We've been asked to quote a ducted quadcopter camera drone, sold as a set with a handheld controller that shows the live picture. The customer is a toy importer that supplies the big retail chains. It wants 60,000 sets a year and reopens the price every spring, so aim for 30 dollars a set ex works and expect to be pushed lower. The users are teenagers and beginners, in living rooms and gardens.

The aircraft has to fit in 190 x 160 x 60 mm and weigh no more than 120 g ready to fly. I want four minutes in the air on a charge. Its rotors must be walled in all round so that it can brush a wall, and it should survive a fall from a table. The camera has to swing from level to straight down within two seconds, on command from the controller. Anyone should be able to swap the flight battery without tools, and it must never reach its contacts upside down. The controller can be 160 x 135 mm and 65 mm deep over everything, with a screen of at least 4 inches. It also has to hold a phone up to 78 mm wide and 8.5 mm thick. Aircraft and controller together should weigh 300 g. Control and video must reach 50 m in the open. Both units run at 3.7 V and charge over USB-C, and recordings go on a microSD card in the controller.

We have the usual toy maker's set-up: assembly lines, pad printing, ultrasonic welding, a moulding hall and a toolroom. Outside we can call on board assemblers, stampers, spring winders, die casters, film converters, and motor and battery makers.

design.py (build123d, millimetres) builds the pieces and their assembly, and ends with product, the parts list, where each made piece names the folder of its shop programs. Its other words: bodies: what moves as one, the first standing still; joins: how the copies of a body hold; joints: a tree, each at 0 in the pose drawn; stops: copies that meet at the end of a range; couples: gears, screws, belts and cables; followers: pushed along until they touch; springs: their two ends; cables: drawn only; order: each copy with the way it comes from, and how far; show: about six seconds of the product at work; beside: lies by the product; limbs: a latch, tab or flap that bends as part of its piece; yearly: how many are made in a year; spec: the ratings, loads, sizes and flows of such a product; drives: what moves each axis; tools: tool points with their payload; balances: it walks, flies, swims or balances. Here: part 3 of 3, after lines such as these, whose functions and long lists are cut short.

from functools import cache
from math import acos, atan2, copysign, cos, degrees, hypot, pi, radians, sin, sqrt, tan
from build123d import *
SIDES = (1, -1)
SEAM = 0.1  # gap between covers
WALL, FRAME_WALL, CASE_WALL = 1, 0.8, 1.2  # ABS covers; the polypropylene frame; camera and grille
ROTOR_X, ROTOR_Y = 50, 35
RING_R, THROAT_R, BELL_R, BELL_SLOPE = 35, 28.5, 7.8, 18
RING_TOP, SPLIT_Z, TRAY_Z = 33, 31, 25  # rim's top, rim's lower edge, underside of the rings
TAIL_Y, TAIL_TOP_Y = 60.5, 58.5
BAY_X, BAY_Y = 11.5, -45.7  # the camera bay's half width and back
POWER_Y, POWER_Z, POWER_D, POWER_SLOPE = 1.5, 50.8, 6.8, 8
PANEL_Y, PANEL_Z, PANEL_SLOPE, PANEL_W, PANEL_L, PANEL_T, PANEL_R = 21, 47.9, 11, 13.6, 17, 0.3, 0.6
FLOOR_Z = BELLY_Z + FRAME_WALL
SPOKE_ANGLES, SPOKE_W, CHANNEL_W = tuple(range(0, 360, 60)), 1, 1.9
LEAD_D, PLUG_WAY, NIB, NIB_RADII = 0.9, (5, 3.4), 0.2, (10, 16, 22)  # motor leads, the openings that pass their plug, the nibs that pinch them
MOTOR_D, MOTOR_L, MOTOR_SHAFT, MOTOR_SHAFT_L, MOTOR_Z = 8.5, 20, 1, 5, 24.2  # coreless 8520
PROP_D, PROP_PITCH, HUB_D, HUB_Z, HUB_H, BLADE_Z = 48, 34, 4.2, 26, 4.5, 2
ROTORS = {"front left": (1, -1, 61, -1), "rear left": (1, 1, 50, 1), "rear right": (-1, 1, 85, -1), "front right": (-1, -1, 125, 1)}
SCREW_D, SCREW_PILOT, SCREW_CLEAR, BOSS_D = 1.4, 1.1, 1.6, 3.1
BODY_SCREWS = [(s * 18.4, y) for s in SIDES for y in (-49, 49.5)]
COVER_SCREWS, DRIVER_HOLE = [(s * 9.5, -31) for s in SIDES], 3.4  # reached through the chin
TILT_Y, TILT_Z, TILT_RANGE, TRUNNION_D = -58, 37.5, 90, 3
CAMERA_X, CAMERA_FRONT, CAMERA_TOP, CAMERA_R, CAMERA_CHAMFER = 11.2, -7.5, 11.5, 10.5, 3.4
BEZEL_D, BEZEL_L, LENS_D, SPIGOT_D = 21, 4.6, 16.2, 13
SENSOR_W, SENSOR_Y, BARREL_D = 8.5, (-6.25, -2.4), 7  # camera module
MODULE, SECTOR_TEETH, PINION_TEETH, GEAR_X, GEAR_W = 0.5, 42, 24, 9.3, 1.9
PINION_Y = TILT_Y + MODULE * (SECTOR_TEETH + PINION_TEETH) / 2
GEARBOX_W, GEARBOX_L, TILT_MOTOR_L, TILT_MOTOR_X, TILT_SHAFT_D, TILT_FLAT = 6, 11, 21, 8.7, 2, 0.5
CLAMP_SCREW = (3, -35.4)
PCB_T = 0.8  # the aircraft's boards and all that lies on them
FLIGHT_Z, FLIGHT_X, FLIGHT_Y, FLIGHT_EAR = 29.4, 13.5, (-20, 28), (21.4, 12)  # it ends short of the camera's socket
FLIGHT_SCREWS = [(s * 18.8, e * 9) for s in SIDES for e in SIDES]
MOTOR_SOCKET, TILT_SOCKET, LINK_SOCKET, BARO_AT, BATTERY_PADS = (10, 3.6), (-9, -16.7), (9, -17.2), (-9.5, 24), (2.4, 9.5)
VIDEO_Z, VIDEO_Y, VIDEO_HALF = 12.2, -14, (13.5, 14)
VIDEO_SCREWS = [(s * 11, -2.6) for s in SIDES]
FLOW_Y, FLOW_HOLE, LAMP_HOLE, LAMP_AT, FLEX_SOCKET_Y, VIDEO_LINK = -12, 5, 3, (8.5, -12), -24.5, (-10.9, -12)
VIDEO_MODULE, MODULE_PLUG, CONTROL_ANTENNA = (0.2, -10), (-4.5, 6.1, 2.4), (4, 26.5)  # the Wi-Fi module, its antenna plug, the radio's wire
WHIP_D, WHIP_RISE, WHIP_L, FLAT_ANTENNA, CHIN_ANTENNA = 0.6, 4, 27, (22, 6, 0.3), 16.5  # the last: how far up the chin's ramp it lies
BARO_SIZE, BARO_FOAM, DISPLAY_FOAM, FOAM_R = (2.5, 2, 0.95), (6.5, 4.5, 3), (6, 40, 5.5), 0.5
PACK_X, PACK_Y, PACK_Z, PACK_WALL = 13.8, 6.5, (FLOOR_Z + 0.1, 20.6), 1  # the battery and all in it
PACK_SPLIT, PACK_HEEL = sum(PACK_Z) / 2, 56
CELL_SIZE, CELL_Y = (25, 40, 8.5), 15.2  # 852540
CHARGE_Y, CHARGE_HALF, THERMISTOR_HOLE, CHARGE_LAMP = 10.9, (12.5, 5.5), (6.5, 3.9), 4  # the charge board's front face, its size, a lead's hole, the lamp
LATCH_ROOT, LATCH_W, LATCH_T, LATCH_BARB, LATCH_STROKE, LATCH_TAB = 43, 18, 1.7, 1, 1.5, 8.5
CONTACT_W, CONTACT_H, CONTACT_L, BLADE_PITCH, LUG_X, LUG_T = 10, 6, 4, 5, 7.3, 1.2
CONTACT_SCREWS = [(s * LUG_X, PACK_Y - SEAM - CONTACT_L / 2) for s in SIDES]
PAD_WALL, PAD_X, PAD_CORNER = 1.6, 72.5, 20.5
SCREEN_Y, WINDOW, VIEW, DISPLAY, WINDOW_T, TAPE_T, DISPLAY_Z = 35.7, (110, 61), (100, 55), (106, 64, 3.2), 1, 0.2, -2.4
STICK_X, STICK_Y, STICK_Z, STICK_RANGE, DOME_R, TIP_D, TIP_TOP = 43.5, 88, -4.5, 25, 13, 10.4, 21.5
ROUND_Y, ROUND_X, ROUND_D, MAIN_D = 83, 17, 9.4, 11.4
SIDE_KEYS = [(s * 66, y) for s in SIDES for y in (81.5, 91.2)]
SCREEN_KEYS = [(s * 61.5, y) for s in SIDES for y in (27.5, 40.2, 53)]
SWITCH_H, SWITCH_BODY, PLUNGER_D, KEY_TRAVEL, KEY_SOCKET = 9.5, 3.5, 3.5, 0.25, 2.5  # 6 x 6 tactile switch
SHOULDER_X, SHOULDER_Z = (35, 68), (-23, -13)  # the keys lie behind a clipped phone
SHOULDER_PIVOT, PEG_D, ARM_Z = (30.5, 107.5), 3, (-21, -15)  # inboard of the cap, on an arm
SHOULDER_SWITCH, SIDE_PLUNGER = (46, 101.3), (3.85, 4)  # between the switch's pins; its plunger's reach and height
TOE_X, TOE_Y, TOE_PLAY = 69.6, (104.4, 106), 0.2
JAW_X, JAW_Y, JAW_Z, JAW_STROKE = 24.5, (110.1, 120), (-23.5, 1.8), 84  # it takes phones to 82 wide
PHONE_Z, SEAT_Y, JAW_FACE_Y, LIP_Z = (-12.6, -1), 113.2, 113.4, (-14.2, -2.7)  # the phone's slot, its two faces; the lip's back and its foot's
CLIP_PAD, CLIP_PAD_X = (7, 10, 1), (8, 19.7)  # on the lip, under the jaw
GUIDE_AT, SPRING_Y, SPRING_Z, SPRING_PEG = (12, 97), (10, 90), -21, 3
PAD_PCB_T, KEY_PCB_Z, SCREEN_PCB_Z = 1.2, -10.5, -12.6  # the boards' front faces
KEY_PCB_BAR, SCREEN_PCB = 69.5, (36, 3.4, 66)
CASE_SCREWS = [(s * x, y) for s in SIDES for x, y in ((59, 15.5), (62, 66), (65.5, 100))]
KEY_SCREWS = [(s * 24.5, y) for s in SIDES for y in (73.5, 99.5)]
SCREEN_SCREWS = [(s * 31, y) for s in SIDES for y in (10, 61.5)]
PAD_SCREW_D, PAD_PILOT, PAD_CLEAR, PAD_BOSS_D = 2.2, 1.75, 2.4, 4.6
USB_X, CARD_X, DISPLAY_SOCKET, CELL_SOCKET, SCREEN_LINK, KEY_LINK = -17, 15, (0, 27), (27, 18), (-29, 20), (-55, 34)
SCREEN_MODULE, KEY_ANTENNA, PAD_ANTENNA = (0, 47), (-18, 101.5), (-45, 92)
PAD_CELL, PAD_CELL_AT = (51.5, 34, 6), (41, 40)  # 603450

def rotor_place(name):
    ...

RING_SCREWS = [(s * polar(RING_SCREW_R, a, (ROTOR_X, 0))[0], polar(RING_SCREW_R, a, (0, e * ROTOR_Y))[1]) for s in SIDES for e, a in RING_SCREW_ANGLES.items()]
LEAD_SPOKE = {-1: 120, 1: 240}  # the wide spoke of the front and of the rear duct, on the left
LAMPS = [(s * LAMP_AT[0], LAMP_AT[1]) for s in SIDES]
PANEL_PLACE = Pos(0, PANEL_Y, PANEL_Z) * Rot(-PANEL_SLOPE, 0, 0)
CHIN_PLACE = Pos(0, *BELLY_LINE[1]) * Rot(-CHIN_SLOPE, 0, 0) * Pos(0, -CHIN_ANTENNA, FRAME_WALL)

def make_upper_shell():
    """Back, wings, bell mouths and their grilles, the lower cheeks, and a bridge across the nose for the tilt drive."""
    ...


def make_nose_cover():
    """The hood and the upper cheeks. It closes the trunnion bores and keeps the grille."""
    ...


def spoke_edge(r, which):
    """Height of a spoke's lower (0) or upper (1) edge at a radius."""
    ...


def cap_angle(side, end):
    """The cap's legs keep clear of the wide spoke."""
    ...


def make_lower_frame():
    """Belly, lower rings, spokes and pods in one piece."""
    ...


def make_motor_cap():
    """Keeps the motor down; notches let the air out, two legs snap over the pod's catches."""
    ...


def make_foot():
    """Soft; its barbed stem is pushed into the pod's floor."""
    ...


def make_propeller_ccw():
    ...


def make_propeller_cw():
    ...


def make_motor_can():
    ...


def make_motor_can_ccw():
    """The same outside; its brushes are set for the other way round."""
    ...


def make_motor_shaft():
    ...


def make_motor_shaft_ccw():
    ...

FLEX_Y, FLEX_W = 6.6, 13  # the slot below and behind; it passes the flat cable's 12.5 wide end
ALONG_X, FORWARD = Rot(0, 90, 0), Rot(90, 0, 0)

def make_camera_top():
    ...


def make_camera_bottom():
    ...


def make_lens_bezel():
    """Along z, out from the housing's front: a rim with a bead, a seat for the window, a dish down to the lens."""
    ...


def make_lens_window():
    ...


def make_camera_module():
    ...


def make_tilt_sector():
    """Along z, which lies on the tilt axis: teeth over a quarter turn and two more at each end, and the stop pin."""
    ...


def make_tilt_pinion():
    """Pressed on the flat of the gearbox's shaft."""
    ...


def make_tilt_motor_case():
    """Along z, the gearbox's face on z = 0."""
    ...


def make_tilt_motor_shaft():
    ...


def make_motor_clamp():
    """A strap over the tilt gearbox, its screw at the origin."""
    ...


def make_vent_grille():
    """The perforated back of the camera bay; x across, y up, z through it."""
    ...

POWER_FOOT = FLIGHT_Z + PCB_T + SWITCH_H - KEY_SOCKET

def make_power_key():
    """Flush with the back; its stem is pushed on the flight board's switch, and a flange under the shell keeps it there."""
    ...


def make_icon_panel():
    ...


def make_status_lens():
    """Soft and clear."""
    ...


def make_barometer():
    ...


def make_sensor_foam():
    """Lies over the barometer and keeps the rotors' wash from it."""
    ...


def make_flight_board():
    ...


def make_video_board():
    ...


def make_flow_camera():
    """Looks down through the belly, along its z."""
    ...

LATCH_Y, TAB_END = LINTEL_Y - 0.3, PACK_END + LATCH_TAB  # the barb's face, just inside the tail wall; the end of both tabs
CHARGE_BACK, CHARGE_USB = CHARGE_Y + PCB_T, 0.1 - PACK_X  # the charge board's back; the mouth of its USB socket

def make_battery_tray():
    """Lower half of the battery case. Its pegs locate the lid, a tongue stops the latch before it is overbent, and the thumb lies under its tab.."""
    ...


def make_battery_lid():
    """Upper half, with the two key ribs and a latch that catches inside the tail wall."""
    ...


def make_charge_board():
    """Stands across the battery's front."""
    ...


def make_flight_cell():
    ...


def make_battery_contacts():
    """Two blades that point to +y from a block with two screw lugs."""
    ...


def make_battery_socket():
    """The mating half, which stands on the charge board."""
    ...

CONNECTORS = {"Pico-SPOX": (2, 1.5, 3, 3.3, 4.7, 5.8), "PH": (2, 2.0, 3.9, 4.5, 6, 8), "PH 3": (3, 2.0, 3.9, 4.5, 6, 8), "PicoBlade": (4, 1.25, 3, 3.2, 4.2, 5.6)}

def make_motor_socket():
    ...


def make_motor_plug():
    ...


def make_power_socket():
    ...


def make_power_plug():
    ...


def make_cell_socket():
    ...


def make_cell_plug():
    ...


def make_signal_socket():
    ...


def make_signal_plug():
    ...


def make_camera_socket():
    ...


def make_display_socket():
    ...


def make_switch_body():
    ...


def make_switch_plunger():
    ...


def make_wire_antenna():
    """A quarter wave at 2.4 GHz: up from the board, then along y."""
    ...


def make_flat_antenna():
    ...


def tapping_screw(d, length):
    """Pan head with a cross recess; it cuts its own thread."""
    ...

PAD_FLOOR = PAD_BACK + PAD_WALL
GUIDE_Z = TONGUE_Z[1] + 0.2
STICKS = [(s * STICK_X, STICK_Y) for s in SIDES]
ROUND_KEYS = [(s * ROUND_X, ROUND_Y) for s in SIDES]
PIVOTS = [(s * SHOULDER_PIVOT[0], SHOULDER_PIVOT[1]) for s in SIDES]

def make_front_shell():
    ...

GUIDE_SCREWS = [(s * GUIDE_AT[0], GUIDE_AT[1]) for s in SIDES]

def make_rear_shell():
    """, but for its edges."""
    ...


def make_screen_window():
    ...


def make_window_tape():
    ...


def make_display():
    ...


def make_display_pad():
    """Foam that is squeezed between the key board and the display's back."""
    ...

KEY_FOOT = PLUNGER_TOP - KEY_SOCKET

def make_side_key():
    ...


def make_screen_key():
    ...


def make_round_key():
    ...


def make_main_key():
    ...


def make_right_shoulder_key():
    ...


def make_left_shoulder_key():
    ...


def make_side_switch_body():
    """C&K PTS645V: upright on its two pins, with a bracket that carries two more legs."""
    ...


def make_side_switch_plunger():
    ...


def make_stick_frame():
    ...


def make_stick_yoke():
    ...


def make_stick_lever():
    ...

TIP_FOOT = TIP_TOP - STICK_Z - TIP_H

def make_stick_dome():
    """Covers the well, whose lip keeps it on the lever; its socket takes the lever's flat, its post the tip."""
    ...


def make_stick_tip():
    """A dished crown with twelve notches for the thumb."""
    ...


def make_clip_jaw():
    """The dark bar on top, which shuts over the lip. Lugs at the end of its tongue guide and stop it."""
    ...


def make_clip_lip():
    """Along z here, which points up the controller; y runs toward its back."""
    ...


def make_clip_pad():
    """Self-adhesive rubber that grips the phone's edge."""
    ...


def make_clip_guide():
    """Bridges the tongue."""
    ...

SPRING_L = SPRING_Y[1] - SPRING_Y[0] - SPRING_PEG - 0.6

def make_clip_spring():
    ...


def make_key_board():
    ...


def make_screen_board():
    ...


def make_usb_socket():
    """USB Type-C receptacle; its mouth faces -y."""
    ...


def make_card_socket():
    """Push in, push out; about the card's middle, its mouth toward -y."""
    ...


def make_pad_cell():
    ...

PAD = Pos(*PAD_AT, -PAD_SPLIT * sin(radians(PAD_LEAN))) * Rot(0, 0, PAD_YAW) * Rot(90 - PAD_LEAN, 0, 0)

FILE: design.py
CAMERA = Pos(0, TILT_Y, TILT_Z)
BEZEL = CAMERA * Pos(0, CAMERA_FRONT, 0) * FORWARD
SIDEWAYS, DOWN = Plane.YZ.location, Rot(180, 0, 0)
TILT_MOTOR = Pos(TILT_MOTOR_X, PINION_Y, TILT_Z) * SIDEWAYS
FLIGHT_TOP, VIDEO_TOP = FLIGHT_Z + PCB_T, VIDEO_Z + PCB_T
KEY_BACK, SCREEN_BACK = KEY_PCB_Z - PAD_PCB_T, SCREEN_PCB_Z - PAD_PCB_T
PODS = [rotor_place(name) for name in ROTORS]
PROPS = {hand: [Pos(*rotor_place(n), HUB_Z) * Rot(0, 0, r[2]) for n, r in ROTORS.items() if r[3] == hand] for hand in SIDES}
MOTOR_SOCKETS = [(side * MOTOR_SOCKET[0], end * MOTOR_SOCKET[1]) for side, end, *_ in ROTORS.values()]
MOTOR_PLUGS = [Pos(x, y, FLIGHT_TOP) * Rot(0, 0, 90 if y > 0 else -90) for x, y in MOTOR_SOCKETS]  # pin 1, plus, lies inward
MOTORS = {hand: [Pos(*rotor_place(n), MOTOR_Z) for n, r in ROTORS.items() if r[3] == hand] for hand in SIDES}
TILT_PLUG, CELL_PLUG = Pos(*TILT_SOCKET, FLIGHT_TOP), PAD * Pos(*CELL_SOCKET, SCREEN_BACK) * DOWN
SIGNAL_SOCKETS = [Pos(*LINK_SOCKET, FLIGHT_TOP), Pos(*VIDEO_LINK, VIDEO_TOP) * Rot(0, 0, 90), PAD * Pos(*KEY_LINK, KEY_BACK) * Rot(0, 0, 90) * DOWN, PAD * Pos(*SCREEN_LINK, SCREEN_BACK) * DOWN]
FLAT_ANTENNAS = [CHIN_PLACE, PAD * Pos(*PAD_ANTENNA, PAD_FLOOR)]
CLIP_PADS = [PAD * Pos(s * x, y, sum(PHONE_Z) / 2) * Rot(turn, 0, 0) for x, y, turn in zip(CLIP_PAD_X, (SEAT_Y, JAW_FACE_Y), (-90, 90)) for s in SIDES]
FACE_KEYS = [*SIDE_KEYS, *SCREEN_KEYS, *ROUND_KEYS, (0, ROUND_Y)]
SWITCHES = [Pos(0, POWER_Y, FLIGHT_TOP), *[PAD * Pos(*p, KEY_PCB_Z) * Rot(0, 0, 90 * (p in SIDE_KEYS)) for p in FACE_KEYS]]
SIDE_SWITCHES = [PAD * Pos(s * SHOULDER_SWITCH[0], SHOULDER_SWITCH[1], KEY_BACK) * Rot(0, 180, 0) for s in SIDES]
STICK_PLACES = [PAD * Pos(*p, STICK_Z) for p in STICKS]
SCREWS = [*[Pos(*p, TRAY_Z) * DOWN for p in RING_SCREWS + BODY_SCREWS], *[Pos(*p, SPLIT_Z) * DOWN for p in COVER_SCREWS],
          *[Pos(*p, FLIGHT_TOP) for p in FLIGHT_SCREWS], *[Pos(*p, VIDEO_TOP) for p in VIDEO_SCREWS], Pos(*CLAMP_SCREW, TILT_Z + GEARBOX_W / 2 + 1.2),
          *[Pos(*p, PACK_SPLIT) for p in CONTACT_SCREWS]]
BOARD_SCREWS = [*[PAD * Pos(*p, KEY_BACK) * DOWN for p in KEY_SCREWS], *[PAD * Pos(*p, SCREEN_PCB_Z) for p in SCREEN_SCREWS], *[PAD * Pos(*p, GUIDE_Z + PAD_WALL) for p in GUIDE_SCREWS]]
USB_Y, CARD_Y = SCREEN_PCB[1] - 1.1, SCREEN_PCB[1] + 0.6
USB_SOCKETS = [PAD * Pos(USB_X, USB_Y, SCREEN_PCB_Z), Pos(CHARGE_USB, CHARGE_Y, PACK_SPLIT) * FORWARD * Rot(0, 0, -90)]


def key_place(p):
    return PAD * Pos(*p, KEY_FOOT) * Rot(0, 0, 180 * (p[0] < 0))


if __name__ == "__main__":
    can, shaft, cap, foot, ccw, cw = make_motor_can(), make_motor_shaft(), make_motor_cap(), make_foot(), make_propeller_ccw(), make_propeller_cw()
    lens, switch, plunger, side_switch, side_plunger = make_status_lens(), make_switch_body(), make_switch_plunger(), make_side_switch_body(), make_side_switch_plunger()
    can_ccw, shaft_ccw, motor_socket, motor_plug = make_motor_can_ccw(), make_motor_shaft_ccw(), make_motor_socket(), make_motor_plug()
    signal_socket, signal_plug, usb, clip_pad = make_signal_socket(), make_signal_plug(), make_usb_socket(), make_clip_pad()
    side_key, screen_key, small_key, foam = make_side_key(), make_screen_key(), make_round_key(), make_display_pad()
    whip, film = make_wire_antenna(), make_flat_antenna()
    stick, yoke, lever, dome, tip = make_stick_frame(), make_stick_yoke(), make_stick_lever(), make_stick_dome(), make_stick_tip()
    screw, case_screw, board_screw = tapping_screw(SCREW_D, 5), tapping_screw(PAD_SCREW_D, 8), tapping_screw(PAD_SCREW_D, 6.5)
    assembly = Compound(children=[
        Location() * make_lower_frame(),  # Lower frame-1
        Location() * make_upper_shell(),  # Upper shell-1
        Location() * make_nose_cover(),  # Nose cover-1
        *[place * can for place in MOTORS[-1]],  # Motor can
        *[place * shaft for place in MOTORS[-1]],  # Motor shaft
        *[place * can_ccw for place in MOTORS[1]],  # Motor can CCW
        *[place * shaft_ccw for place in MOTORS[1]],  # Motor shaft CCW
        *[Pos(*p) * Rot(0, 0, cap_angle(*r[:2])) * cap for p, r in zip(PODS, ROTORS.values())],  # Motor cap
        *[Pos(*p) * foot for p in PODS],  # Foot
        *[place * cw for place in PROPS[-1]],  # Propeller CW
        *[place * ccw for place in PROPS[1]],  # Propeller CCW
        CAMERA * make_camera_top(),  # Camera top-1
        CAMERA * make_camera_bottom(),  # Camera bottom-1
        CAMERA * make_camera_module(),  # Camera module-1
        BEZEL * make_lens_bezel(),  # Lens bezel-1
        BEZEL * Pos(0, 0, BEZEL_L - 1.3) * make_lens_window(),  # Lens window-1
        CAMERA * Pos(GEAR_X, 0, 0) * SIDEWAYS * make_tilt_sector(),  # Tilt sector-1
        TILT_MOTOR * make_tilt_motor_case(),  # Tilt motor-1
        TILT_MOTOR * make_tilt_motor_shaft(),  # Tilt motor shaft-1
        TILT_MOTOR * Pos(0, 0, GEAR_X - TILT_MOTOR_X) * make_tilt_pinion(),  # Tilt pinion-1
        Pos(*CLAMP_SCREW, TILT_Z + GEARBOX_W / 2) * make_motor_clamp(),  # Motor clamp-1
        Pos(0, BAY_Y + CASE_WALL, 0) * FORWARD * make_vent_grille(),  # Vent grille-1
        Pos(0, POWER_Y, POWER_FOOT) * make_power_key(),  # Power key-1
        PANEL_PLACE * Pos(0, 0, -PANEL_T) * make_icon_panel(),  # Icon panel-1
        *[Pos(*p, FLOOR_Z) * lens for p in LAMPS],  # Status lens
        Pos(0, 0, FLIGHT_Z) * make_flight_board(),  # Flight board-1
        Pos(*BARO_AT, FLIGHT_TOP) * make_barometer(),  # Barometer-1
        Pos(*BARO_AT, FLIGHT_TOP) * make_sensor_foam(),  # Sensor foam-1
        Pos(0, 0, VIDEO_Z) * make_video_board(),  # Video board-1
        Pos(0, FLOW_Y, VIDEO_Z) * DOWN * make_flow_camera(),  # Flow camera-1
        Pos(0, FLEX_SOCKET_Y, VIDEO_TOP) * make_camera_socket(),  # Camera socket-1
        Pos(0, PACK_Y - SEAM, PACK_SPLIT) * make_battery_contacts(),  # Battery contacts-1
        Location() * make_battery_tray(),  # Battery tray-1
        Location() * make_battery_lid(),  # Battery lid-1
        Pos(0, CELL_Y, PACK_Z[0] + PACK_WALL) * make_flight_cell(),  # Flight cell-1
        Pos(0, CHARGE_BACK, PACK_SPLIT) * FORWARD * make_charge_board(),  # Charge board-1
        Pos(0, PACK_Y, PACK_SPLIT) * make_battery_socket(),  # Battery socket-1
        *[place * whip for place in (Pos(*CONTROL_ANTENNA, FLIGHT_TOP), PAD * Pos(*KEY_ANTENNA, KEY_BACK) * DOWN)],  # Wire antenna
        *[place * film for place in FLAT_ANTENNAS],  # Flat antenna
        *[place * screw for place in SCREWS],  # Screw
        *[place * motor_socket for place in MOTOR_PLUGS],  # Motor socket
        *[place * motor_plug for place in MOTOR_PLUGS],  # Motor plug
        TILT_PLUG * make_power_socket(),  # Power socket-1
        TILT_PLUG * make_power_plug(),  # Power plug-1
        CELL_PLUG * make_cell_socket(),  # Cell socket-1
        CELL_PLUG * make_cell_plug(),  # Cell plug-1
        *[place * signal_socket for place in SIGNAL_SOCKETS],  # Signal socket
        *[place * signal_plug for place in SIGNAL_SOCKETS],  # Signal plug
        *[place * switch for place in SWITCHES],  # Switch
        *[place * plunger for place in SWITCHES],  # Switch plunger
        PAD * make_front_shell(),  # Front shell-1
        PAD * make_rear_shell(),  # Rear shell-1
        PAD * Pos(0, SCREEN_Y, -WINDOW_T) * make_screen_window(),  # Screen window-1
        PAD * Pos(0, SCREEN_Y, -WINDOW_T - TAPE_T) * make_window_tape(),  # Window tape-1
        PAD * Pos(0, SCREEN_Y, DISPLAY_Z) * make_display(),  # Display-1
        *[PAD * Pos(s * (DISPLAY[0] - DISPLAY_FOAM[0]) / 2, SCREEN_Y, KEY_PCB_Z) * foam for s in SIDES],  # Display pad
        PAD * Pos(0, 0, KEY_BACK) * make_key_board(),  # Key board-1
        *[key_place(p) * side_key for p in SIDE_KEYS],  # Side key
        *[key_place(p) * screen_key for p in SCREEN_KEYS],  # Screen key
        *[key_place(p) * small_key for p in ROUND_KEYS],  # Round key
        key_place((0, ROUND_Y)) * make_main_key(),  # Main key-1
        PAD * Rot(-90, 0, 0) * make_right_shoulder_key(),  # Right shoulder key-1
        PAD * Rot(-90, 0, 0) * make_left_shoulder_key(),  # Left shoulder key-1
        *[place * side_switch for place in SIDE_SWITCHES],  # Side switch
        *[place * side_plunger for place in SIDE_SWITCHES],  # Side switch plunger
        *[place * stick for place in STICK_PLACES],  # Stick module
        *[place * yoke for place in STICK_PLACES],  # Stick yoke
        *[place * lever for place in STICK_PLACES],  # Stick lever
        *[place * dome for place in STICK_PLACES],  # Stick dome
        *[place * Pos(0, 0, TIP_FOOT) * tip for place in STICK_PLACES],  # Stick tip
        PAD * make_clip_jaw(),  # Clip jaw-1
        PAD * Rot(-90, 0, 0) * make_clip_lip(),  # Clip lip-1
        *[place * clip_pad for place in CLIP_PADS],  # Clip pad
        PAD * Pos(0, GUIDE_AT[1], GUIDE_Z) * make_clip_guide(),  # Clip guide-1
        PAD * Pos(0, (sum(SPRING_Y) - SPRING_L) / 2, SPRING_Z) * Rot(-90, 0, 0) * make_clip_spring(),  # Clip spring-1
        PAD * Pos(0, 0, SCREEN_BACK) * make_screen_board(),  # Screen board-1
        *[place * usb for place in USB_SOCKETS],  # USB socket
        PAD * Pos(CARD_X, CARD_Y, SCREEN_PCB_Z) * make_card_socket(),  # Card socket-1
        PAD * Pos(*DISPLAY_SOCKET, SCREEN_PCB_Z) * make_display_socket(),  # Display socket-1
        PAD * Pos(*PAD_CELL_AT, PAD_FLOOR) * make_pad_cell(),  # Controller cell-1
        *[PAD * Pos(*p, KEY_BACK - PAD_WALL) * DOWN * case_screw for p in CASE_SCREWS],  # Case screw
        *[place * board_screw for place in BOARD_SCREWS],  # Board screw
    ])


# ---------------------------------------------------------------- the product

GREY, DARK, BLACK, LIGHT = "#77787a plastic", "#47484a plastic", "#1d1d1f plastic", "#9a9b9d plastic"
MOTOR_CW, MOTOR_CCW = (f"coreless motor 8.5 x 20, {hand}, shaft 1, 3.7 V, 59000 rpm, 3.3 A, {leads} leads" for hand, leads in (("CW", "red and blue"), ("CCW", "white and black")))

TILT_UNIT = "coreless gear motor 6 x 21 with planetary gearbox 700:1 and slip clutch, 3.7 V, 50 rpm, 0.012 N m"
TACT = "two-terminal tactile switch TS009, 6 x 6, 9.5 high, surface mount, 1.6 N"
SIDE_TACT = "right-angle tactile switch PTS645VL39, through-hole, 1.3 N"
STICK_UNIT = "thumb stick module 14 x 14 with two 10k potentiometers and centring springs"


def made(name, material, finish, **more):
    return {name: {"folder": name.lower().replace(" ", "_"), "material": material, "finish": finish, **more}}


def bought(name, what, material, finish, grams):
    return {name: {"bought": what, "material": material, "finish": finish, "grams": grams}}


def copies(name, first, last=None):
    return [f"{name}-{k}" for k in (range(first, last + 1) if last else range(1, first + 1))]


def on_pad(x, y, z):
    return list((PAD * Pos(x, y, z)).position)


def pad_way(x, y, z):
    return [a - b for a, b in zip(on_pad(x, y, z), on_pad(0, 0, 0))]


PIECES = {
    **made("Lower frame", "PP", DARK), **made("Upper shell", "ABS", GREY), **made("Nose cover", "ABS", GREY),
    **made("Motor cap", "PP", DARK), **made("Foot", "TPE", "dark grey rubber"),
    **made("Propeller CW", "PP", "#555658 plastic"), **made("Propeller CCW", "PP", "#555658 plastic"),
    **made("Camera top", "ABS", "#2c2c2e plastic"), **made("Camera bottom", "ABS", "#2c2c2e plastic"),
    **made("Lens bezel", "ABS", BLACK), **made("Lens window", "acrylic", "clear"),
    **made("Tilt sector", "PA6", "black plastic"), **made("Tilt pinion", "acetal (POM)", "black plastic"),
    **made("Motor clamp", "ABS", BLACK), **made("Vent grille", "ABS", BLACK), **made("Power key", "ABS", GREY),
    **made("Icon panel", "PET", "#2c2c2e plastic"), **made("Status lens", "TPE", "clear"), **made("Sensor foam", "foam", "black foam"),
    **made("Flight board", "FR4", "green"), **made("Video board", "FR4", "green"),
    **made("Battery tray", "ABS", BLACK), **made("Battery lid", "ABS", BLACK), **made("Charge board", "FR4", "green"),
    **made("Front shell", "ABS", GREY), **made("Rear shell", "ABS", "#68696b plastic"),
    **made("Screen window", "acrylic", "clear"), **made("Window tape", "PET", "black plastic"), **made("Display pad", "foam", "black foam"),
    **made("Key board", "FR4", "green"), **made("Screen board", "FR4", "green"),
    **made("Side key", "ABS", "#37383a plastic"), **made("Screen key", "ABS", "#37383a plastic"), **made("Round key", "ABS", "#37383a plastic"), **made("Main key", "ABS", DARK),
    **made("Right shoulder key", "ABS", GREY), **made("Left shoulder key", "ABS", GREY),
    **made("Stick dome", "ABS", "#2c2c2e plastic"), **made("Stick tip", "ABS", LIGHT),
    **made("Clip jaw", "PC", "#3d3e40 plastic"), **made("Clip lip", "ABS", DARK), **made("Clip guide", "ABS", DARK), **made("Clip spring", "spring steel", "steel"),
    **made("Clip pad", "rubber", "black rubber"),
    **bought("Motor can", MOTOR_CW, "steel, nickel plated", "nickel", 5.47), **bought("Motor shaft", MOTOR_CW, "stainless steel", "steel", 0.18),
    **bought("Motor can CCW", MOTOR_CCW, "steel, nickel plated", "nickel", 5.47), **bought("Motor shaft CCW", MOTOR_CCW, "stainless steel", "steel", 0.18),
    **bought("Tilt motor", TILT_UNIT, "steel and plastic", "black plastic", 1.25), **bought("Tilt motor shaft", TILT_UNIT, "steel", "steel", 0.1),
    **bought("Camera module", "camera module OV2640, 8.5 x 8.5, 120 degree lens, 24-way flat cable 120 long", "plastic and glass", "#2a1418 plastic", 0.7),
    **bought("Flow camera", "optical-flow camera module 6 x 6 with lens, 3.3 V", "plastic and glass", "black plastic", 0.2),
    **bought("Barometer", "pressure sensor BMP280, 2.5 x 2, 3 V", "steel and silicon", "steel", 0.01),
    **bought("Wire antenna", "wire antenna 2.4 GHz, quarter wave, 31 long", "copper", "grey plastic", 0.05),
    **bought("Flat antenna", "self-adhesive flat antenna 2.4 GHz, 22 x 6, with coaxial lead and plug", "copper on polyimide", "black plastic", 0.3),
    **bought("Flight cell", "lithium polymer pouch cell 852540, 3.7 V, 800 mAh, 25 C, with protection board and thermistor", "foil pouch, lithium polymer", "silver foil", 16.5),
    **bought("Battery contacts", "battery blade connector, 2 poles at 5 mm, 15 A, male, with screw lugs", "nylon and plated brass", "black plastic", 0.45),
    **bought("Battery socket", "battery blade connector, 2 poles at 5 mm, 15 A, female, with board pins", "nylon and plated brass", "black plastic", 0.4),
    **bought("Motor socket", "Molex Pico-SPOX header 87437, 2 poles, 3.5 A", "nylon", "white plastic", 0.09), **bought("Motor plug", "Molex Pico-SPOX plug 87439, 2 poles, 3.5 A", "nylon", "white plastic", 0.06),
    **bought("Power socket", "JST PH header B2B-PH-K, 2 poles, 2 A", "nylon", "white plastic", 0.12), **bought("Power plug", "JST PH plug PHR-2, 2 poles, 2 A", "nylon", "white plastic", 0.09),
    **bought("Cell socket", "JST PH header B3B-PH-K, 3 poles, 2 A", "nylon", "white plastic", 0.16), **bought("Cell plug", "JST PH plug PHR-3, 3 poles, 2 A", "nylon", "white plastic", 0.13),
    **bought("Signal socket", "Molex PicoBlade header 53047, 4 poles, 1 A", "nylon", "white plastic", 0.08), **bought("Signal plug", "Molex PicoBlade plug 51021, 4 poles, 1 A", "nylon", "white plastic", 0.06),
    **bought("Camera socket", "flat-cable connector, 24 poles at 0.5", "LCP", "beige plastic", 0.2), **bought("Display socket", "flat-cable connector, 40 poles at 0.5", "LCP", "beige plastic", 0.35),
    **bought("Switch", TACT, "pa6", "black plastic", 0.25), **bought("Switch plunger", TACT, "pom", "black plastic", 0.08),
    **bought("Side switch", SIDE_TACT, "pa6", "black plastic", 0.5), **bought("Side switch plunger", SIDE_TACT, "pom", "black plastic", 0.03),
    **bought("Stick module", STICK_UNIT, "steel and plastic", "steel", 3.6), **bought("Stick yoke", STICK_UNIT, "pom", "black plastic", 0.2), **bought("Stick lever", STICK_UNIT, "pom", "black plastic", 0.3),
    **bought("Display", "colour LCD 4.5 inch, 480 x 272, with LED backlight and 40-way flat cable 70 long", "glass and steel", "#6f8592 paint", 45),
    **bought("USB socket", "USB Type-C receptacle USB4125, charging only, 5 V", "stainless steel", "steel", 0.6), **bought("Card socket", "microSD card socket DM3AT, push in and push out", "stainless steel", "steel", 0.5),
    **bought("Controller cell", "lithium polymer pouch cell 603450, 3.7 V, 1200 mAh, with protection board and thermistor", "foil pouch, lithium polymer", "silver foil", 21.3),
    "Screw": {"bought": "TAPPING 1.4x5", "finish": "blackened steel"}, "Case screw": {"bought": "TAPPING 2.2x8", "finish": "blackened steel"},
    "Board screw": {"bought": "TAPPING 2.2x6.5"},
}

UP, BACK, AWAY = [0, 0, 1], [0, 1, 0], [0, 0, -1]
OUT, IN, PAD_UP = pad_way(0, 0, 1), pad_way(0, 0, -1), pad_way(0, 1, 0)
PROPELLERS = ["Propeller CW-1", "Propeller CCW-1", "Propeller CW-2", "Propeller CCW-2"]  # in the order of ROTORS
CANS, SHAFTS = ([f"Motor {part}{hand}-{k}" for k in (1, 2) for hand in ("", " CCW")] for part in ("can", "shaft"))  # likewise
KEY_CAPS = ["Power key-1", *copies("Side key", 4), *copies("Screen key", 6), *copies("Round key", 2), "Main key-1"]  # in the order of SWITCHES
HANDS = ("right", "left")
CAMERA_COPIES = ["Camera top-1", "Camera bottom-1", "Camera module-1", "Lens bezel-1", "Lens window-1", "Tilt sector-1"]
PACK_COPIES = ["Battery tray-1", "Battery lid-1", "Flight cell-1", "Charge board-1", "Battery socket-1", "USB socket-2"]
SHOULDER_SWING = degrees(KEY_TRAVEL / (SHOULDER_SWITCH[0] - SHOULDER_PIVOT[0]))
TOE_SWING = degrees(TOE_PLAY / (TOE_X - SHOULDER_PIVOT[0]))
LATCH_SWING = degrees((LATCH_BARB + 0.32) / (LATCH_Y - LATCH_ROOT))

bodies = {"frame": ["Lower frame-1"], "camera": CAMERA_COPIES, "pinion": ["Tilt motor shaft-1", "Tilt pinion-1"], "battery": PACK_COPIES, "clip": ["Clip jaw-1", *copies("Clip pad", 3, 4)]}
joints = [
    {"name": "camera tilt", "type": "hinge", "on": "frame", "moves": "camera", "at": [0, TILT_Y, TILT_Z], "axis": [1, 0, 0], "range": [0, TILT_RANGE]},
    {"name": "tilt pinion", "type": "hinge", "on": "frame", "moves": "pinion", "at": [TILT_MOTOR_X, PINION_Y, TILT_Z], "axis": [1, 0, 0]},
    {"name": "battery", "type": "slide", "on": "frame", "moves": "battery", "at": [0, CELL_Y, PACK_SPLIT], "axis": BACK, "range": [0, TAIL_Y - PACK_Y + 1],
     "comes_out": True, "after": {"battery latch": LATCH_SWING}},
    {"name": "clip", "type": "slide", "on": "frame", "moves": "clip", "at": on_pad(0, GUIDE_AT[1], SPRING_Z), "axis": PAD_UP, "range": [0, JAW_STROKE]},
]
# A rotor gives 30.5 g in hover (30,900 rpm, 1.4 mN m, 2.7 A) and 38 g at the board's current limit (34,500 rpm, 1.8 mN m, 3.3 A), which takes 3.3 V at its
#   0.35 ohm winding. With 35 milliohm in cell, contacts and leads, the four give, less 10 % for the bars, 137 g down to 3.85 V, 129 g at 3.7 V and 119 g at 3.5 V, for an aircraft of 110 g.
# The tilt's clutch slips at 0.012 N m, which 42/24 less the mesh's loss makes 0.018; the camera's angle is timed from a stop.
drives = [{"joint": "camera tilt", "by": ["Tilt motor-1", "Tilt motor shaft-1"], "rated": 0.012, "peak": 0.018, "speed": 90}]
joins, followers = [], []
for k, (name, rotor) in enumerate(ROTORS.items(), 1):
    bodies[f"{name} rotor"] = [SHAFTS[k - 1], PROPELLERS[k - 1]]
    joints.append({"name": f"{name} rotor", "type": "hinge", "on": "frame", "moves": f"{name} rotor", "at": [*rotor_place(name), MOTOR_Z], "axis": [0, 0, rotor[3]]})
    drives.append({"joint": f"{name} rotor", "by": [CANS[k - 1], SHAFTS[k - 1]], "rated": 0.0014, "peak": 0.0018, "speed": 34500 * 6})
    joins += [[PROPELLERS[k - 1], SHAFTS[k - 1], "press"], [CANS[k - 1], "Lower frame-1", "press"], [f"Motor cap-{k}", "Lower frame-1", "snap"], [f"Foot-{k}", "Lower frame-1", "snap"]]
for k, (key, place) in enumerate(zip(KEY_CAPS, SWITCHES), 1):
    name = key.lower().replace("-", " ")
    bodies[name] = [key, f"Switch plunger-{k}"]
    joints.append({"name": name, "type": "slide", "on": "frame", "moves": name, "at": list((place * Pos(0, 0, SWITCH_BODY)).position), "axis": IN if k > 1 else AWAY,
                   "range": [0, KEY_TRAVEL], "holds_by": [f"Switch-{k}", f"Switch plunger-{k}"]})
    joins += [[key, f"Switch plunger-{k}", "press"], [f"Switch-{k}", "Key board-1" if k > 1 else "Flight board-1", "solder"]]
for k, (hand, s) in enumerate(zip(HANDS, SIDES), 1):
    pivot, key = on_pad(s * STICK_X, STICK_Y, STICK_Z), f"{hand.capitalize()} shoulder key-1"
    bodies |= {f"{hand} yoke": [f"Stick yoke-{k}"], f"{hand} stick": [f"Stick lever-{k}", f"Stick dome-{k}", f"Stick tip-{k}"],
               f"{hand} shoulder key": [key], f"{hand} shoulder switch": [f"Side switch plunger-{k}"]}
    joints += [
        {"name": f"{hand} stick along", "type": "hinge", "on": "frame", "moves": f"{hand} yoke", "at": pivot, "axis": pad_way(-1, 0, 0), "range": [-STICK_RANGE, STICK_RANGE],
         "holds_by": [f"Stick module-{k}", f"Stick yoke-{k}"]},
        {"name": f"{hand} stick across", "type": "hinge", "on": f"{hand} yoke", "moves": f"{hand} stick", "at": pivot, "axis": PAD_UP, "range": [-STICK_RANGE, STICK_RANGE],
         "holds_by": [f"Stick yoke-{k}", f"Stick lever-{k}"]},
        {"name": f"{hand} shoulder key", "type": "hinge", "on": "frame", "moves": f"{hand} shoulder key", "at": on_pad(*PIVOTS[k - 1], sum(SHOULDER_Z) / 2), "axis": pad_way(0, 0, -s),
         "range": [-TOE_SWING, SHOULDER_SWING], "holds_by": "hand"},  # the switch's own spring brings it back
        {"name": f"{hand} shoulder switch", "type": "slide", "on": "frame", "moves": f"{hand} shoulder switch", "at": on_pad(s * SHOULDER_SWITCH[0], SHOULDER_SWITCH[1] + 2.3, KEY_BACK - SIDE_PLUNGER[1]),
         "axis": pad_way(0, -1, 0), "range": [0, KEY_TRAVEL]}]
    followers.append({"joint": f"{hand} shoulder switch", "between": [f"Side switch plunger-{k}", key], "toward": -1})
    joins += [[f"Stick dome-{k}", f"Stick lever-{k}", "press"], [f"Stick tip-{k}", f"Stick dome-{k}", "glue"], [f"Stick module-{k}", "Key board-1", "solder"],
              [f"Side switch-{k}", "Key board-1", "solder"], [f"Display pad-{k}", "Key board-1", "glue"], [f"Status lens-{k}", "Lower frame-1", "snap"],
              [f"Clip pad-{k}", "Clip lip-1", "glue"], [f"Clip pad-{k + 2}", "Clip jaw-1", "glue"]]
for kind, boards in (("Motor", ["Flight"] * 4), ("Power", ["Flight"]), ("Cell", ["Screen"]), ("Signal", ["Flight", "Video", "Key", "Screen"])):
    for k, name in enumerate(boards, 1):
        joins += [[f"{kind} socket-{k}", f"{name} board-1", "solder"], [f"{kind} plug-{k}", f"{kind} socket-{k}", "press"]]  # a plug is held by its friction latch
joins += [["Camera top-1", "Camera bottom-1", "glue"], ["Tilt sector-1", "Camera bottom-1", "glue"], ["Lens bezel-1", "Camera bottom-1", "glue"], ["Lens window-1", "Lens bezel-1", "glue"],
          ["Tilt pinion-1", "Tilt motor shaft-1", "press"], ["Icon panel-1", "Upper shell-1", "glue"], ["Sensor foam-1", "Flight board-1", "glue"],
          ["Barometer-1", "Flight board-1", "solder"], ["Flow camera-1", "Video board-1", "solder"], ["Camera socket-1", "Video board-1", "solder"],
          ["Battery lid-1", "Battery tray-1", "glue"], ["Flight cell-1", "Battery tray-1", "glue"], ["Screen window-1", "Window tape-1", "glue"], ["Window tape-1", "Front shell-1", "glue"],
          ["Display-1", "Front shell-1", "glue"], ["Clip lip-1", "Front shell-1", "glue"], ["Controller cell-1", "Rear shell-1", "glue"],
          ["Wire antenna-1", "Flight board-1", "solder"], ["Wire antenna-2", "Key board-1", "solder"], ["Flat antenna-1", "Lower frame-1", "snap"], ["Flat antenna-2", "Rear shell-1", "glue"],
          *[[f"{name} socket-1", "Screen board-1", "solder"] for name in ("USB", "Card", "Display")], ["Battery socket-1", "Charge board-1", "solder"], ["USB socket-2", "Charge board-1", "solder"]]


def put(names, way, travel):
    return {"put": [names] if isinstance(names, str) else names, "from": way, "travel": travel}


def group(name, *steps):
    return {"group": name, "steps": list(steps)}


def pairs(first, second, a, b):
    return [c for both in zip(copies(first, a, b), copies(second, a, b)) for c in both]


order = [
    {"put": ["Lower frame-1"]}, put(copies("Foot", 4), AWAY, 6), put([*copies("Status lens", 2), "Flat antenna-1"], UP, 30),
    # Each motor's plug goes first: down the pod, out of its slot and up through the wing's window; the leads are then pressed in under the spoke.
    put([c for both in zip(CANS, SHAFTS) for c in both], UP, 25), put(copies("Motor cap", 4), UP, 20),
    group("video board", {"put": ["Video board-1"]}, put("Flow camera-1", AWAY, 8), put(["Camera socket-1", "Signal socket-2"], UP, 8), put("Signal plug-2", UP, 8)),
    put("@video board", UP, 30), put(copies("Screw", 15, 16), UP, 25),  # the flat antenna is plugged on now, while the board lies open
    group("flight board", {"put": ["Flight board-1"]}, put([*copies("Motor socket", 4), "Power socket-1", "Signal socket-1", "Switch-1", "Switch plunger-1", "Barometer-1", "Wire antenna-1"], UP, 12),
          put(["Power key-1", "Sensor foam-1"], UP, 8)),
    # The contacts come on two leads 45 long, soldered to the flight board on the bench; the board rests on the wing while they are screwed down.
    put("Battery contacts-1", UP, 30), put(copies("Screw", 18, 19), UP, 25), put("@flight board", UP, 15), put(copies("Screw", 11, 14), UP, 10),
    put([*copies("Motor plug", 4), "Signal plug-1"], UP, 10),
    group("camera", {"put": ["Camera bottom-1"]}, put("Camera module-1", UP, 12), put("Camera top-1", UP, 12), put("Tilt sector-1", [1, 0, 0], 8),
          put("Lens bezel-1", [0, -1, 0], 8), put("Lens window-1", [0, -1, 0], 5)),
    group("tilt drive", {"put": ["Tilt motor-1", "Tilt motor shaft-1"]}, put("Tilt pinion-1", [1, 0, 0], 6)),
    group("top", {"put": ["Upper shell-1"]}, put("@camera", UP, 30), {"put": ["@tilt drive"], "path": [[0, 1.2, 0], [0, 0, 25]]}, put("Vent grille-1", UP, 25),
          put("Motor clamp-1", UP, 15), put("Screw-17", UP, 15), put("Icon panel-1", UP, 5)),
    # The top lies ahead of the frame while the camera's cable goes into its socket, which is open from above in front of the flight board.
    put(PROPELLERS, UP, 12), put("@top", UP, 30), put(copies("Screw", 8), AWAY, 25), put("Power plug-1", UP, 20), put("Nose cover-1", UP, 25), put(copies("Screw", 9, 10), AWAY, 30),
    group("charge board", {"put": ["Charge board-1"]}, put(["Battery socket-1", "USB socket-2"], [0, -1, 0], 8)),  # with the cell's three leads soldered on
    group("battery", {"put": ["Battery tray-1"]}, put("@charge board", UP, 14), put("Flight cell-1", UP, 12), put("Battery lid-1", UP, 14)), put("@battery", BACK, 60),
    *[group(f"{hand} stick", {"put": [f"Stick dome-{k}"]}, put(f"Stick tip-{k}", OUT, 8)) for k, hand in enumerate(HANDS, 1)],
    group("key board", {"put": ["Key board-1"]},
          put([*pairs("Switch", "Switch plunger", 2, 14), *pairs("Stick module", "Stick yoke", 1, 2), *copies("Stick lever", 2), *copies("Display pad", 2)], OUT, 12),
          put([*pairs("Side switch", "Side switch plunger", 1, 2), "Signal socket-3", "Wire antenna-2"], IN, 10), put(KEY_CAPS[1:], OUT, 8), put([f"@{hand} stick" for hand in HANDS], OUT, 20)),
    group("screen board", {"put": ["Screen board-1"]}, put(["USB socket-1", "Card socket-1", "Display socket-1"], OUT, 8), put(["Cell socket-1", "Signal socket-4"], IN, 8),
          put(["Cell plug-1", "Signal plug-4"], IN, 8)),
    group("jaw", {"put": ["Clip jaw-1"]}, put(copies("Clip pad", 3, 4), pad_way(0, -1, 0), 6)),
    group("lip", {"put": ["Clip lip-1"]}, put(copies("Clip pad", 2), PAD_UP, 6)),
    group("rear", {"put": ["Rear shell-1"]}, put(["Clip spring-1", "Controller cell-1", "Flat antenna-2"], OUT, 25), put("@jaw", OUT, 25), put("Clip guide-1", OUT, 15), put(copies("Board screw", 9, 10), OUT, 15),
          put("@screen board", OUT, 20), put(copies("Board screw", 5, 8), OUT, 12)),
    # The halves lie open, bottom edge to bottom edge, while the display's cable and the key board's link are plugged; then the rear is turned over onto the front.
    group("controller", {"put": ["Front shell-1"]}, put("Window tape-1", OUT, 8), put(["Screen window-1", "@lip"], OUT, 20), put("Display-1", IN, 20), put("@key board", IN, 40),
          put([*copies("Board screw", 4), "Signal plug-3"], IN, 12), put([f"{hand.capitalize()} shoulder key-1" for hand in HANDS], IN, 20), put("@rear", IN, 30), put(copies("Case screw", 6), IN, 35)),
    put("@controller", UP, 60),
]


def cable(d, finish, points, on=None):
    """A cable through these points; at each it heads from the one before to the one after."""
    ways = [list((Vector(*points[min(k + 1, len(points) - 1)]) - Vector(*points[max(k - 1, 0)])).normalized()) for k in range(len(points))]
    return {"d": d, "finish": finish, "through": [[(on or {}).get(k, "frame"), list(p), way] for k, (p, way) in enumerate(zip(points, ways))]}


def run(start, *offsets):
    return [tuple(Vector(start) + offset) for offset in ((0, 0, 0), *offsets)]


def motor_lead(name, pole):
    """Up the slot in the pod's side, along the channel under the wide spoke, through the wing's window to the plug."""
    side, end = ROTORS[name][:2]
    slot, apart = (MOTOR_D + LEAD_D) / 2 + 0.1, pole * CHANNEL_W / 4
    way = [(1.6, MOTOR_Z - MOTOR_L + 0.4), (2.3, 3.5), (3.9, 3.5), (slot, 5.6), (slot, 9), (slot, 13.5), *[(r, spoke_edge(r, 1) - 1.55) for r in (6.6, *NIB_RADII, THROAT_R - 1)], (30.4, 25.7), (32.6, 26.6), (34.2, 28.4)]
    points = [list((Pos(ROTOR_X, end * ROTOR_Y) * Rot(0, 0, LEAD_SPOKE[end]) * Pos(r, apart, z)).position) for r, z in way]
    _, pitch, *_, high = CONNECTORS["Pico-SPOX"]
    x, y, top, lane = MOTOR_SOCKET[0], end * MOTOR_SOCKET[1] + pole * pitch / 2, FLIGHT_TOP + high, end * 2.8 + apart
    points += [(28, lane, 30.3), (22, lane, 31.8), (17, lane, 33.8), (x + 3.8, y, top + 0.9), (x + 1.9, y, top + 2.4), (x + 0.3, y, top + 1.6), (x, y, top)]
    colours = ("red", "blue") if ROTORS[name][3] < 0 else ("white", "black")
    return cable(LEAD_D, f"{colours[pole == end]} plastic", [(side * a, b, c) for a, b, c in points])


def cell_lead(way, d, finish):
    """In the battery, over the protection board's upper edge: plus (1) and minus (-1) to the blade socket's tails, the thermistor (0) to the charge board."""
    edge, y, gap = PACK_Z[0] + PACK_WALL + CELL_SIZE[2] - 1, CELL_Y - 1, CHARGE_BACK + 0.85
    x, z = (way * BLADE_PITCH / 2, PACK_SPLIT) if way else (THERMISTOR_HOLE[0], PACK_SPLIT + THERMISTOR_HOLE[1])
    points = [(9 * way, y, edge), (7.5 * way, y, edge + 1.2), (4.5 * way, gap + 0.4, edge + 1), (x + 0.3 * way, gap, z + 1.5)] if way else [(0, y, edge), (1.5, y + 0.3, edge + 2.7), (x - 1, gap + 0.5, z + 0.8)]
    return cable(d, finish, [*points, (x, CHARGE_BACK, z)], dict.fromkeys(range(5), "battery"))


def folds(*ends):
    """A flat cable's service loop, as (y, z): it runs to and fro along y, and turns down at each (y, height before, height after)."""
    points = []
    for (y, high, low), before in zip(ends, (ends[1], *ends)):
        back = 1.2 if before[0] > y else -1.2
        points += [(y + 3 * back, high), (y + back, high), (y, (high + low) / 2), (y + back, low), (y + 3 * back, low)]
    return points


def tilt_lead(pole):
    x, top, end = TILT_SOCKET[0] + pole, FLIGHT_TOP + CONNECTORS["PH"][5], TILT_MOTOR_X - TILT_MOTOR_L
    z = TILT_Z + 0.7 + 0.5 * pole
    return cable(0.6, "red plastic" if pole < 0 else "black plastic",
                 [(end, PINION_Y, z), (end - 1.6, PINION_Y + 0.3, z), (end - 2.6, PINION_Y + 3, z + 0.5), (end - 1.6, -31, z + 2.5), (x - 2, -25, top + 4), (x, TILT_SOCKET[1] - 0.6, top + 2.4), (x, TILT_SOCKET[1], top)])


PLUG_H = CONNECTORS["PicoBlade"][5]
LINK_CORES = [((k - 1.5) * CONNECTORS["PicoBlade"][1], f"{colour} plastic") for k, colour in enumerate(("red", "black", "yellow", "white"))]
LIPO = ("red rubber", "black rubber")
# Aircraft rails. VBAT: the 852540 cell, 3.7 V, 9.4 A in hover and 13.8 A at most, through the blade connector and two 0.75 mm2 leads to the flight board.
#   The battery is charged outside the aircraft, through its own USB socket: 0.4 A from a BQ21040, which stops outside 0 to 45 C by the cell's thermistor.
#   Each rotor motor: a low-side transistor (CSD17581) with a 3 A flywheel diode and a gate pull-down, a Pico-SPOX socket, two leads under its wide spoke.
#   A 10 milliohm shunt under each transistor is read by the microcontroller, which holds the motor to 3.3 A and stops all four if one stays blocked.
#   Tilt motor (0.2 A): a DRV8837 bridge and a PH socket. Video board (0.5 A, with the serial line): the four-core link.
#   +3V0, 0.1 A, from the flight board's regulator: microcontroller, inertial sensor, barometer, radio. The power key wakes them or sends both boards to sleep.
#   +3V3 from the video board's regulator, behind a step-up converter that holds it while the cell sags: Wi-Fi module, flow camera, status lights,
#   and two regulators, +2V8 and +1V3, for the camera through its flat cable.
#   Stop: the controller's take-off key or a lost signal drops all four gates; pulling the battery cuts everything.
# Controller rails. VBAT: the 603450 cell, 3.7 V, through a three-pole PH plug with its thermistor to the screen board, whose MCP73833 charges it from USB at 0.5 A.
#   VSYS, 0.6 A: from the cell, or from USB while that is plugged in, so that the charge ends with the controller on.
#   Its regulator feeds decoder, card and display (40-way flat cable); the four-core link feeds the key board's sticks, keys, radio and buzzer.
#   The main key wakes both boards or sends them to sleep, with display, backlight and sticks switched off.
cables = [
    *[motor_lead(name, pole) for name in ROTORS for pole in SIDES], *map(tilt_lead, SIDES),
    *[cable(1.8, colour, [(s * (BATTERY_PADS[0] + x), y, z) for x, y, z in ((0, PACK_Y - 2.2, PACK_SPLIT + CONTACT_H / 2), (0.2, 2.4, 19.2), (1, -3, 18.8), (2, -9, 19), (2.5, -12.3, 22.7), (2, -9, 26.3),
                                                                            (0.6, 0, 25.6), (0, BATTERY_PADS[1] - 3.3, 25.3), (0, BATTERY_PADS[1] - 0.4, FLIGHT_Z - 2.2), (0, BATTERY_PADS[1], FLIGHT_Z))])
      for s, colour in zip(SIDES, LIPO)],  # their slack lies ahead of the battery
    *[cell_lead(way, 1.4, colour) for way, colour in zip(SIDES, LIPO)], cell_lead(0, 0.6, "yellow plastic"),
    *[cable(0.6, colour, [*run((LINK_SOCKET[0] + k, LINK_SOCKET[1], FLIGHT_TOP + PLUG_H), (0, -0.9, 2.6), (0.4 - 0.2 * k, -4.2, 2.4), (1 - 0.4 * k, -5, -3), (1 - 0.4 * k, -4.2, -8.5)),
                          (5 + 0.3 * k, 0.5 * k - 18.5, 24.8), (0.3 * k - 4, 0.5 * k - 16.5, 24), (VIDEO_LINK[0] + 1.3, VIDEO_LINK[1] - 0.7 + 0.8 * k, VIDEO_TOP + PLUG_H + 3.3),
                          (VIDEO_LINK[0], VIDEO_LINK[1] + k, VIDEO_TOP + PLUG_H)]) for k, colour in LINK_CORES],
    cable(0.3, "orange plastic", [(0, y, z) for y, z in ((TILT_Y + SENSOR_Y[1], TILT_Z - 2), (TILT_Y + 3, TILT_Z - 2.5), (TILT_Y + FLEX_Y - 0.3, TILT_Z - 5), (TILT_Y + FLEX_Y, TILT_Z - 8.6),
                                                         (BAY_Y - 2.5, 27.8), (BAY_Y + 0.5, 29), *folds((-27.5, 29, 26.6), (-43, 26.6, 24.2), (-27.5, 24.2, 21.8), (-41.5, 21.8, 19.4)),
                                                         (-33.5, 16), (FLEX_SOCKET_Y - 5.5, VIDEO_TOP + 1.1), (FLEX_SOCKET_Y - 2.4, VIDEO_TOP + 1))],
          dict.fromkeys(range(4), "camera")),  # the camera's flat cable, folded in the chin; the tilt takes 10 mm from its first fold
    cable(0.8, "grey plastic", [*run(Vector(*VIDEO_MODULE, VIDEO_TOP) + MODULE_PLUG, (2, 0, 0.9), (11, -1.5, 1.2), (16.5, -8, 1), (17, -20, 1.2), (16.5, -27, 2), (13.5, -32, 2.4)),
                                tuple((CHIN_PLACE * Pos(8, 0, FLAT_ANTENNA[2])).position)]),  # Wi-Fi antenna
    *[cable(1, colour, [on_pad(x, y, PAD_FLOOR + z) for x, y, z in ((64, PAD_CELL_AT[1] - PAD_CELL[1] / 2, 3 + 1.1 * k), (63, 21.5, 2.9 + 1.1 * k), (58, 21.2, 1.5 + 1.1 * k), (50, 20, 1.1 * k - 4),
                                                                    (42, 19.5, 1.1 * k - 3), (37, 18 + 0.7 * k, 1.8 + 0.8 * k), (CELL_SOCKET[0] + 2 * k + 2.2, CELL_SOCKET[1] + 1.1 * k, 2.4),
                                                                    (CELL_SOCKET[0] + 2 * k, CELL_SOCKET[1], SCREEN_BACK - CONNECTORS["PH 3"][5] - PAD_FLOOR))])
      for k, colour in ((-1, "black plastic"), (0, "yellow plastic"), (1, "red plastic"))],  # the controller cell's minus, thermistor and plus
    *[cable(0.6, colour, [on_pad(KEY_LINK[0], KEY_LINK[1] + k, KEY_BACK - PLUG_H), on_pad(KEY_LINK[0] - 1, KEY_LINK[1] + 1 + k, KEY_BACK - PLUG_H - 3.5),
                          *[on_pad(x, y, z + 0.55 * k) for x, y, z in ((-58, 43, -27), (-56, 57, -30), (-49, 64, -31), (-43, 57, -31), (-41, 42, -30), (-40, 28, -26))],
                          on_pad(SCREEN_LINK[0] - 2 + k, SCREEN_LINK[1] + 1.5, SCREEN_BACK - PLUG_H - 3.5), on_pad(SCREEN_LINK[0] + k, SCREEN_LINK[1], SCREEN_BACK - PLUG_H)])
      for k, colour in LINK_CORES],  # the key board's link, 90 long; its loop lies in the left grip
    cable(0.3, "orange plastic", [on_pad(0, *p) for p in ((6, DISPLAY_Z - DISPLAY[2]), (7.5, -6.3), *folds((34, -6.3, -8.4), (9.5, -8.4, -10.5)), (20, -10.5),
                                                          (DISPLAY_SOCKET[1] - 4.2, SCREEN_PCB_Z + 1.1), (DISPLAY_SOCKET[1] - 2.4, SCREEN_PCB_Z + 1))]),  # the display's flat cable, folded behind it
    cable(0.8, "grey plastic", [on_pad(*p) for p in (*run(Vector(*SCREEN_MODULE, SCREEN_PCB_Z) + MODULE_PLUG, (-2, 1, 0.9), (-10, 5, 0.9), (-16, 11, 0.3), (-17, 14.6, -2.5), (-18, 17.5, -7), (-23, 26, -13), (-29, 35, -15.6)),
                                                     (PAD_ANTENNA[0] + 8.5, PAD_ANTENNA[1], PAD_FLOOR + FLAT_ANTENNA[2]))]),  # Wi-Fi antenna
]


def spin(turns):
    return {f"{name} rotor": 360 * turns for name in ROTORS}


product = {
    "name": "Ducted camera quadcopter with screen controller",
    "yearly": 60000,
    "pieces": PIECES,
    "bodies": bodies,
    "joins": joins,
    "joints": joints,
    "drives": drives,
    "couples": [{"follows": "tilt pinion", "drive": "camera tilt", "ratio": -SECTOR_TEETH / PINION_TEETH, "between": ["Tilt pinion-1", "Tilt sector-1"]}],
    "followers": followers,
    "limbs": [{"name": "battery latch", "of": "Battery lid-1", "box": [[-LATCH_W / 2 - 0.3, LATCH_ROOT, PACK_Z[1] - LATCH_T - 0.3], [LATCH_W / 2 + 0.3, TAB_END + 0.5, PACK_Z[1] + 1.5]],
               "at": [0, LATCH_ROOT, PACK_Z[1] - LATCH_T / 2], "axis": [-1, 0, 0], "range": [0, LATCH_SWING]}],
    "stops": [{"joint": "camera tilt", "at": 0, "between": ["Tilt sector-1", "Upper shell-1"]}, {"joint": "camera tilt", "at": TILT_RANGE, "between": ["Tilt sector-1", "Nose cover-1"]},
              {"joint": "clip", "at": 0, "between": ["Clip jaw-1", "Clip lip-1"]}, {"joint": "clip", "at": JAW_STROKE, "between": ["Clip jaw-1", "Rear shell-1"]}],
    "springs": [{"copy": "Clip spring-1", "from": ["frame", on_pad(0, SPRING_Y[0], SPRING_Z)], "to": ["clip", on_pad(0, SPRING_Y[1], SPRING_Z)]}],
    "cables": cables,
    "order": order,
    "tools": [{"on": "Lens bezel-1", "at": [0, TILT_Y + CAMERA_FRONT - BEZEL_L, TILT_Z], "payload_kg": 0}],
    "balances": True,
    "beside": ["Rear shell-1"],
    "show": [{"move": {"power key 1": KEY_TRAVEL, "main key 1": KEY_TRAVEL}, "seconds": 0.3}, {"light": True, "move": {"power key 1": 0, "main key 1": 0}, "seconds": 0.3},
             {"move": {**spin(3), "left stick along": STICK_RANGE}, "seconds": 1.2, "steady": True},
             {"move": {**spin(8), "camera tilt": TILT_RANGE, "right stick along": STICK_RANGE, "left stick along": 0}, "seconds": 1.6, "steady": True},
             {"move": {**spin(13), "camera tilt": 35, "right stick along": 0, "right stick across": -STICK_RANGE, "left stick across": STICK_RANGE}, "seconds": 1.4, "steady": True},
             {"move": {**spin(17), "camera tilt": 0, "right stick across": 0, "left stick across": 0}, "seconds": 1.2, "steady": True}],
    "spec": {"grams": 300, "volts": 3.7},
}
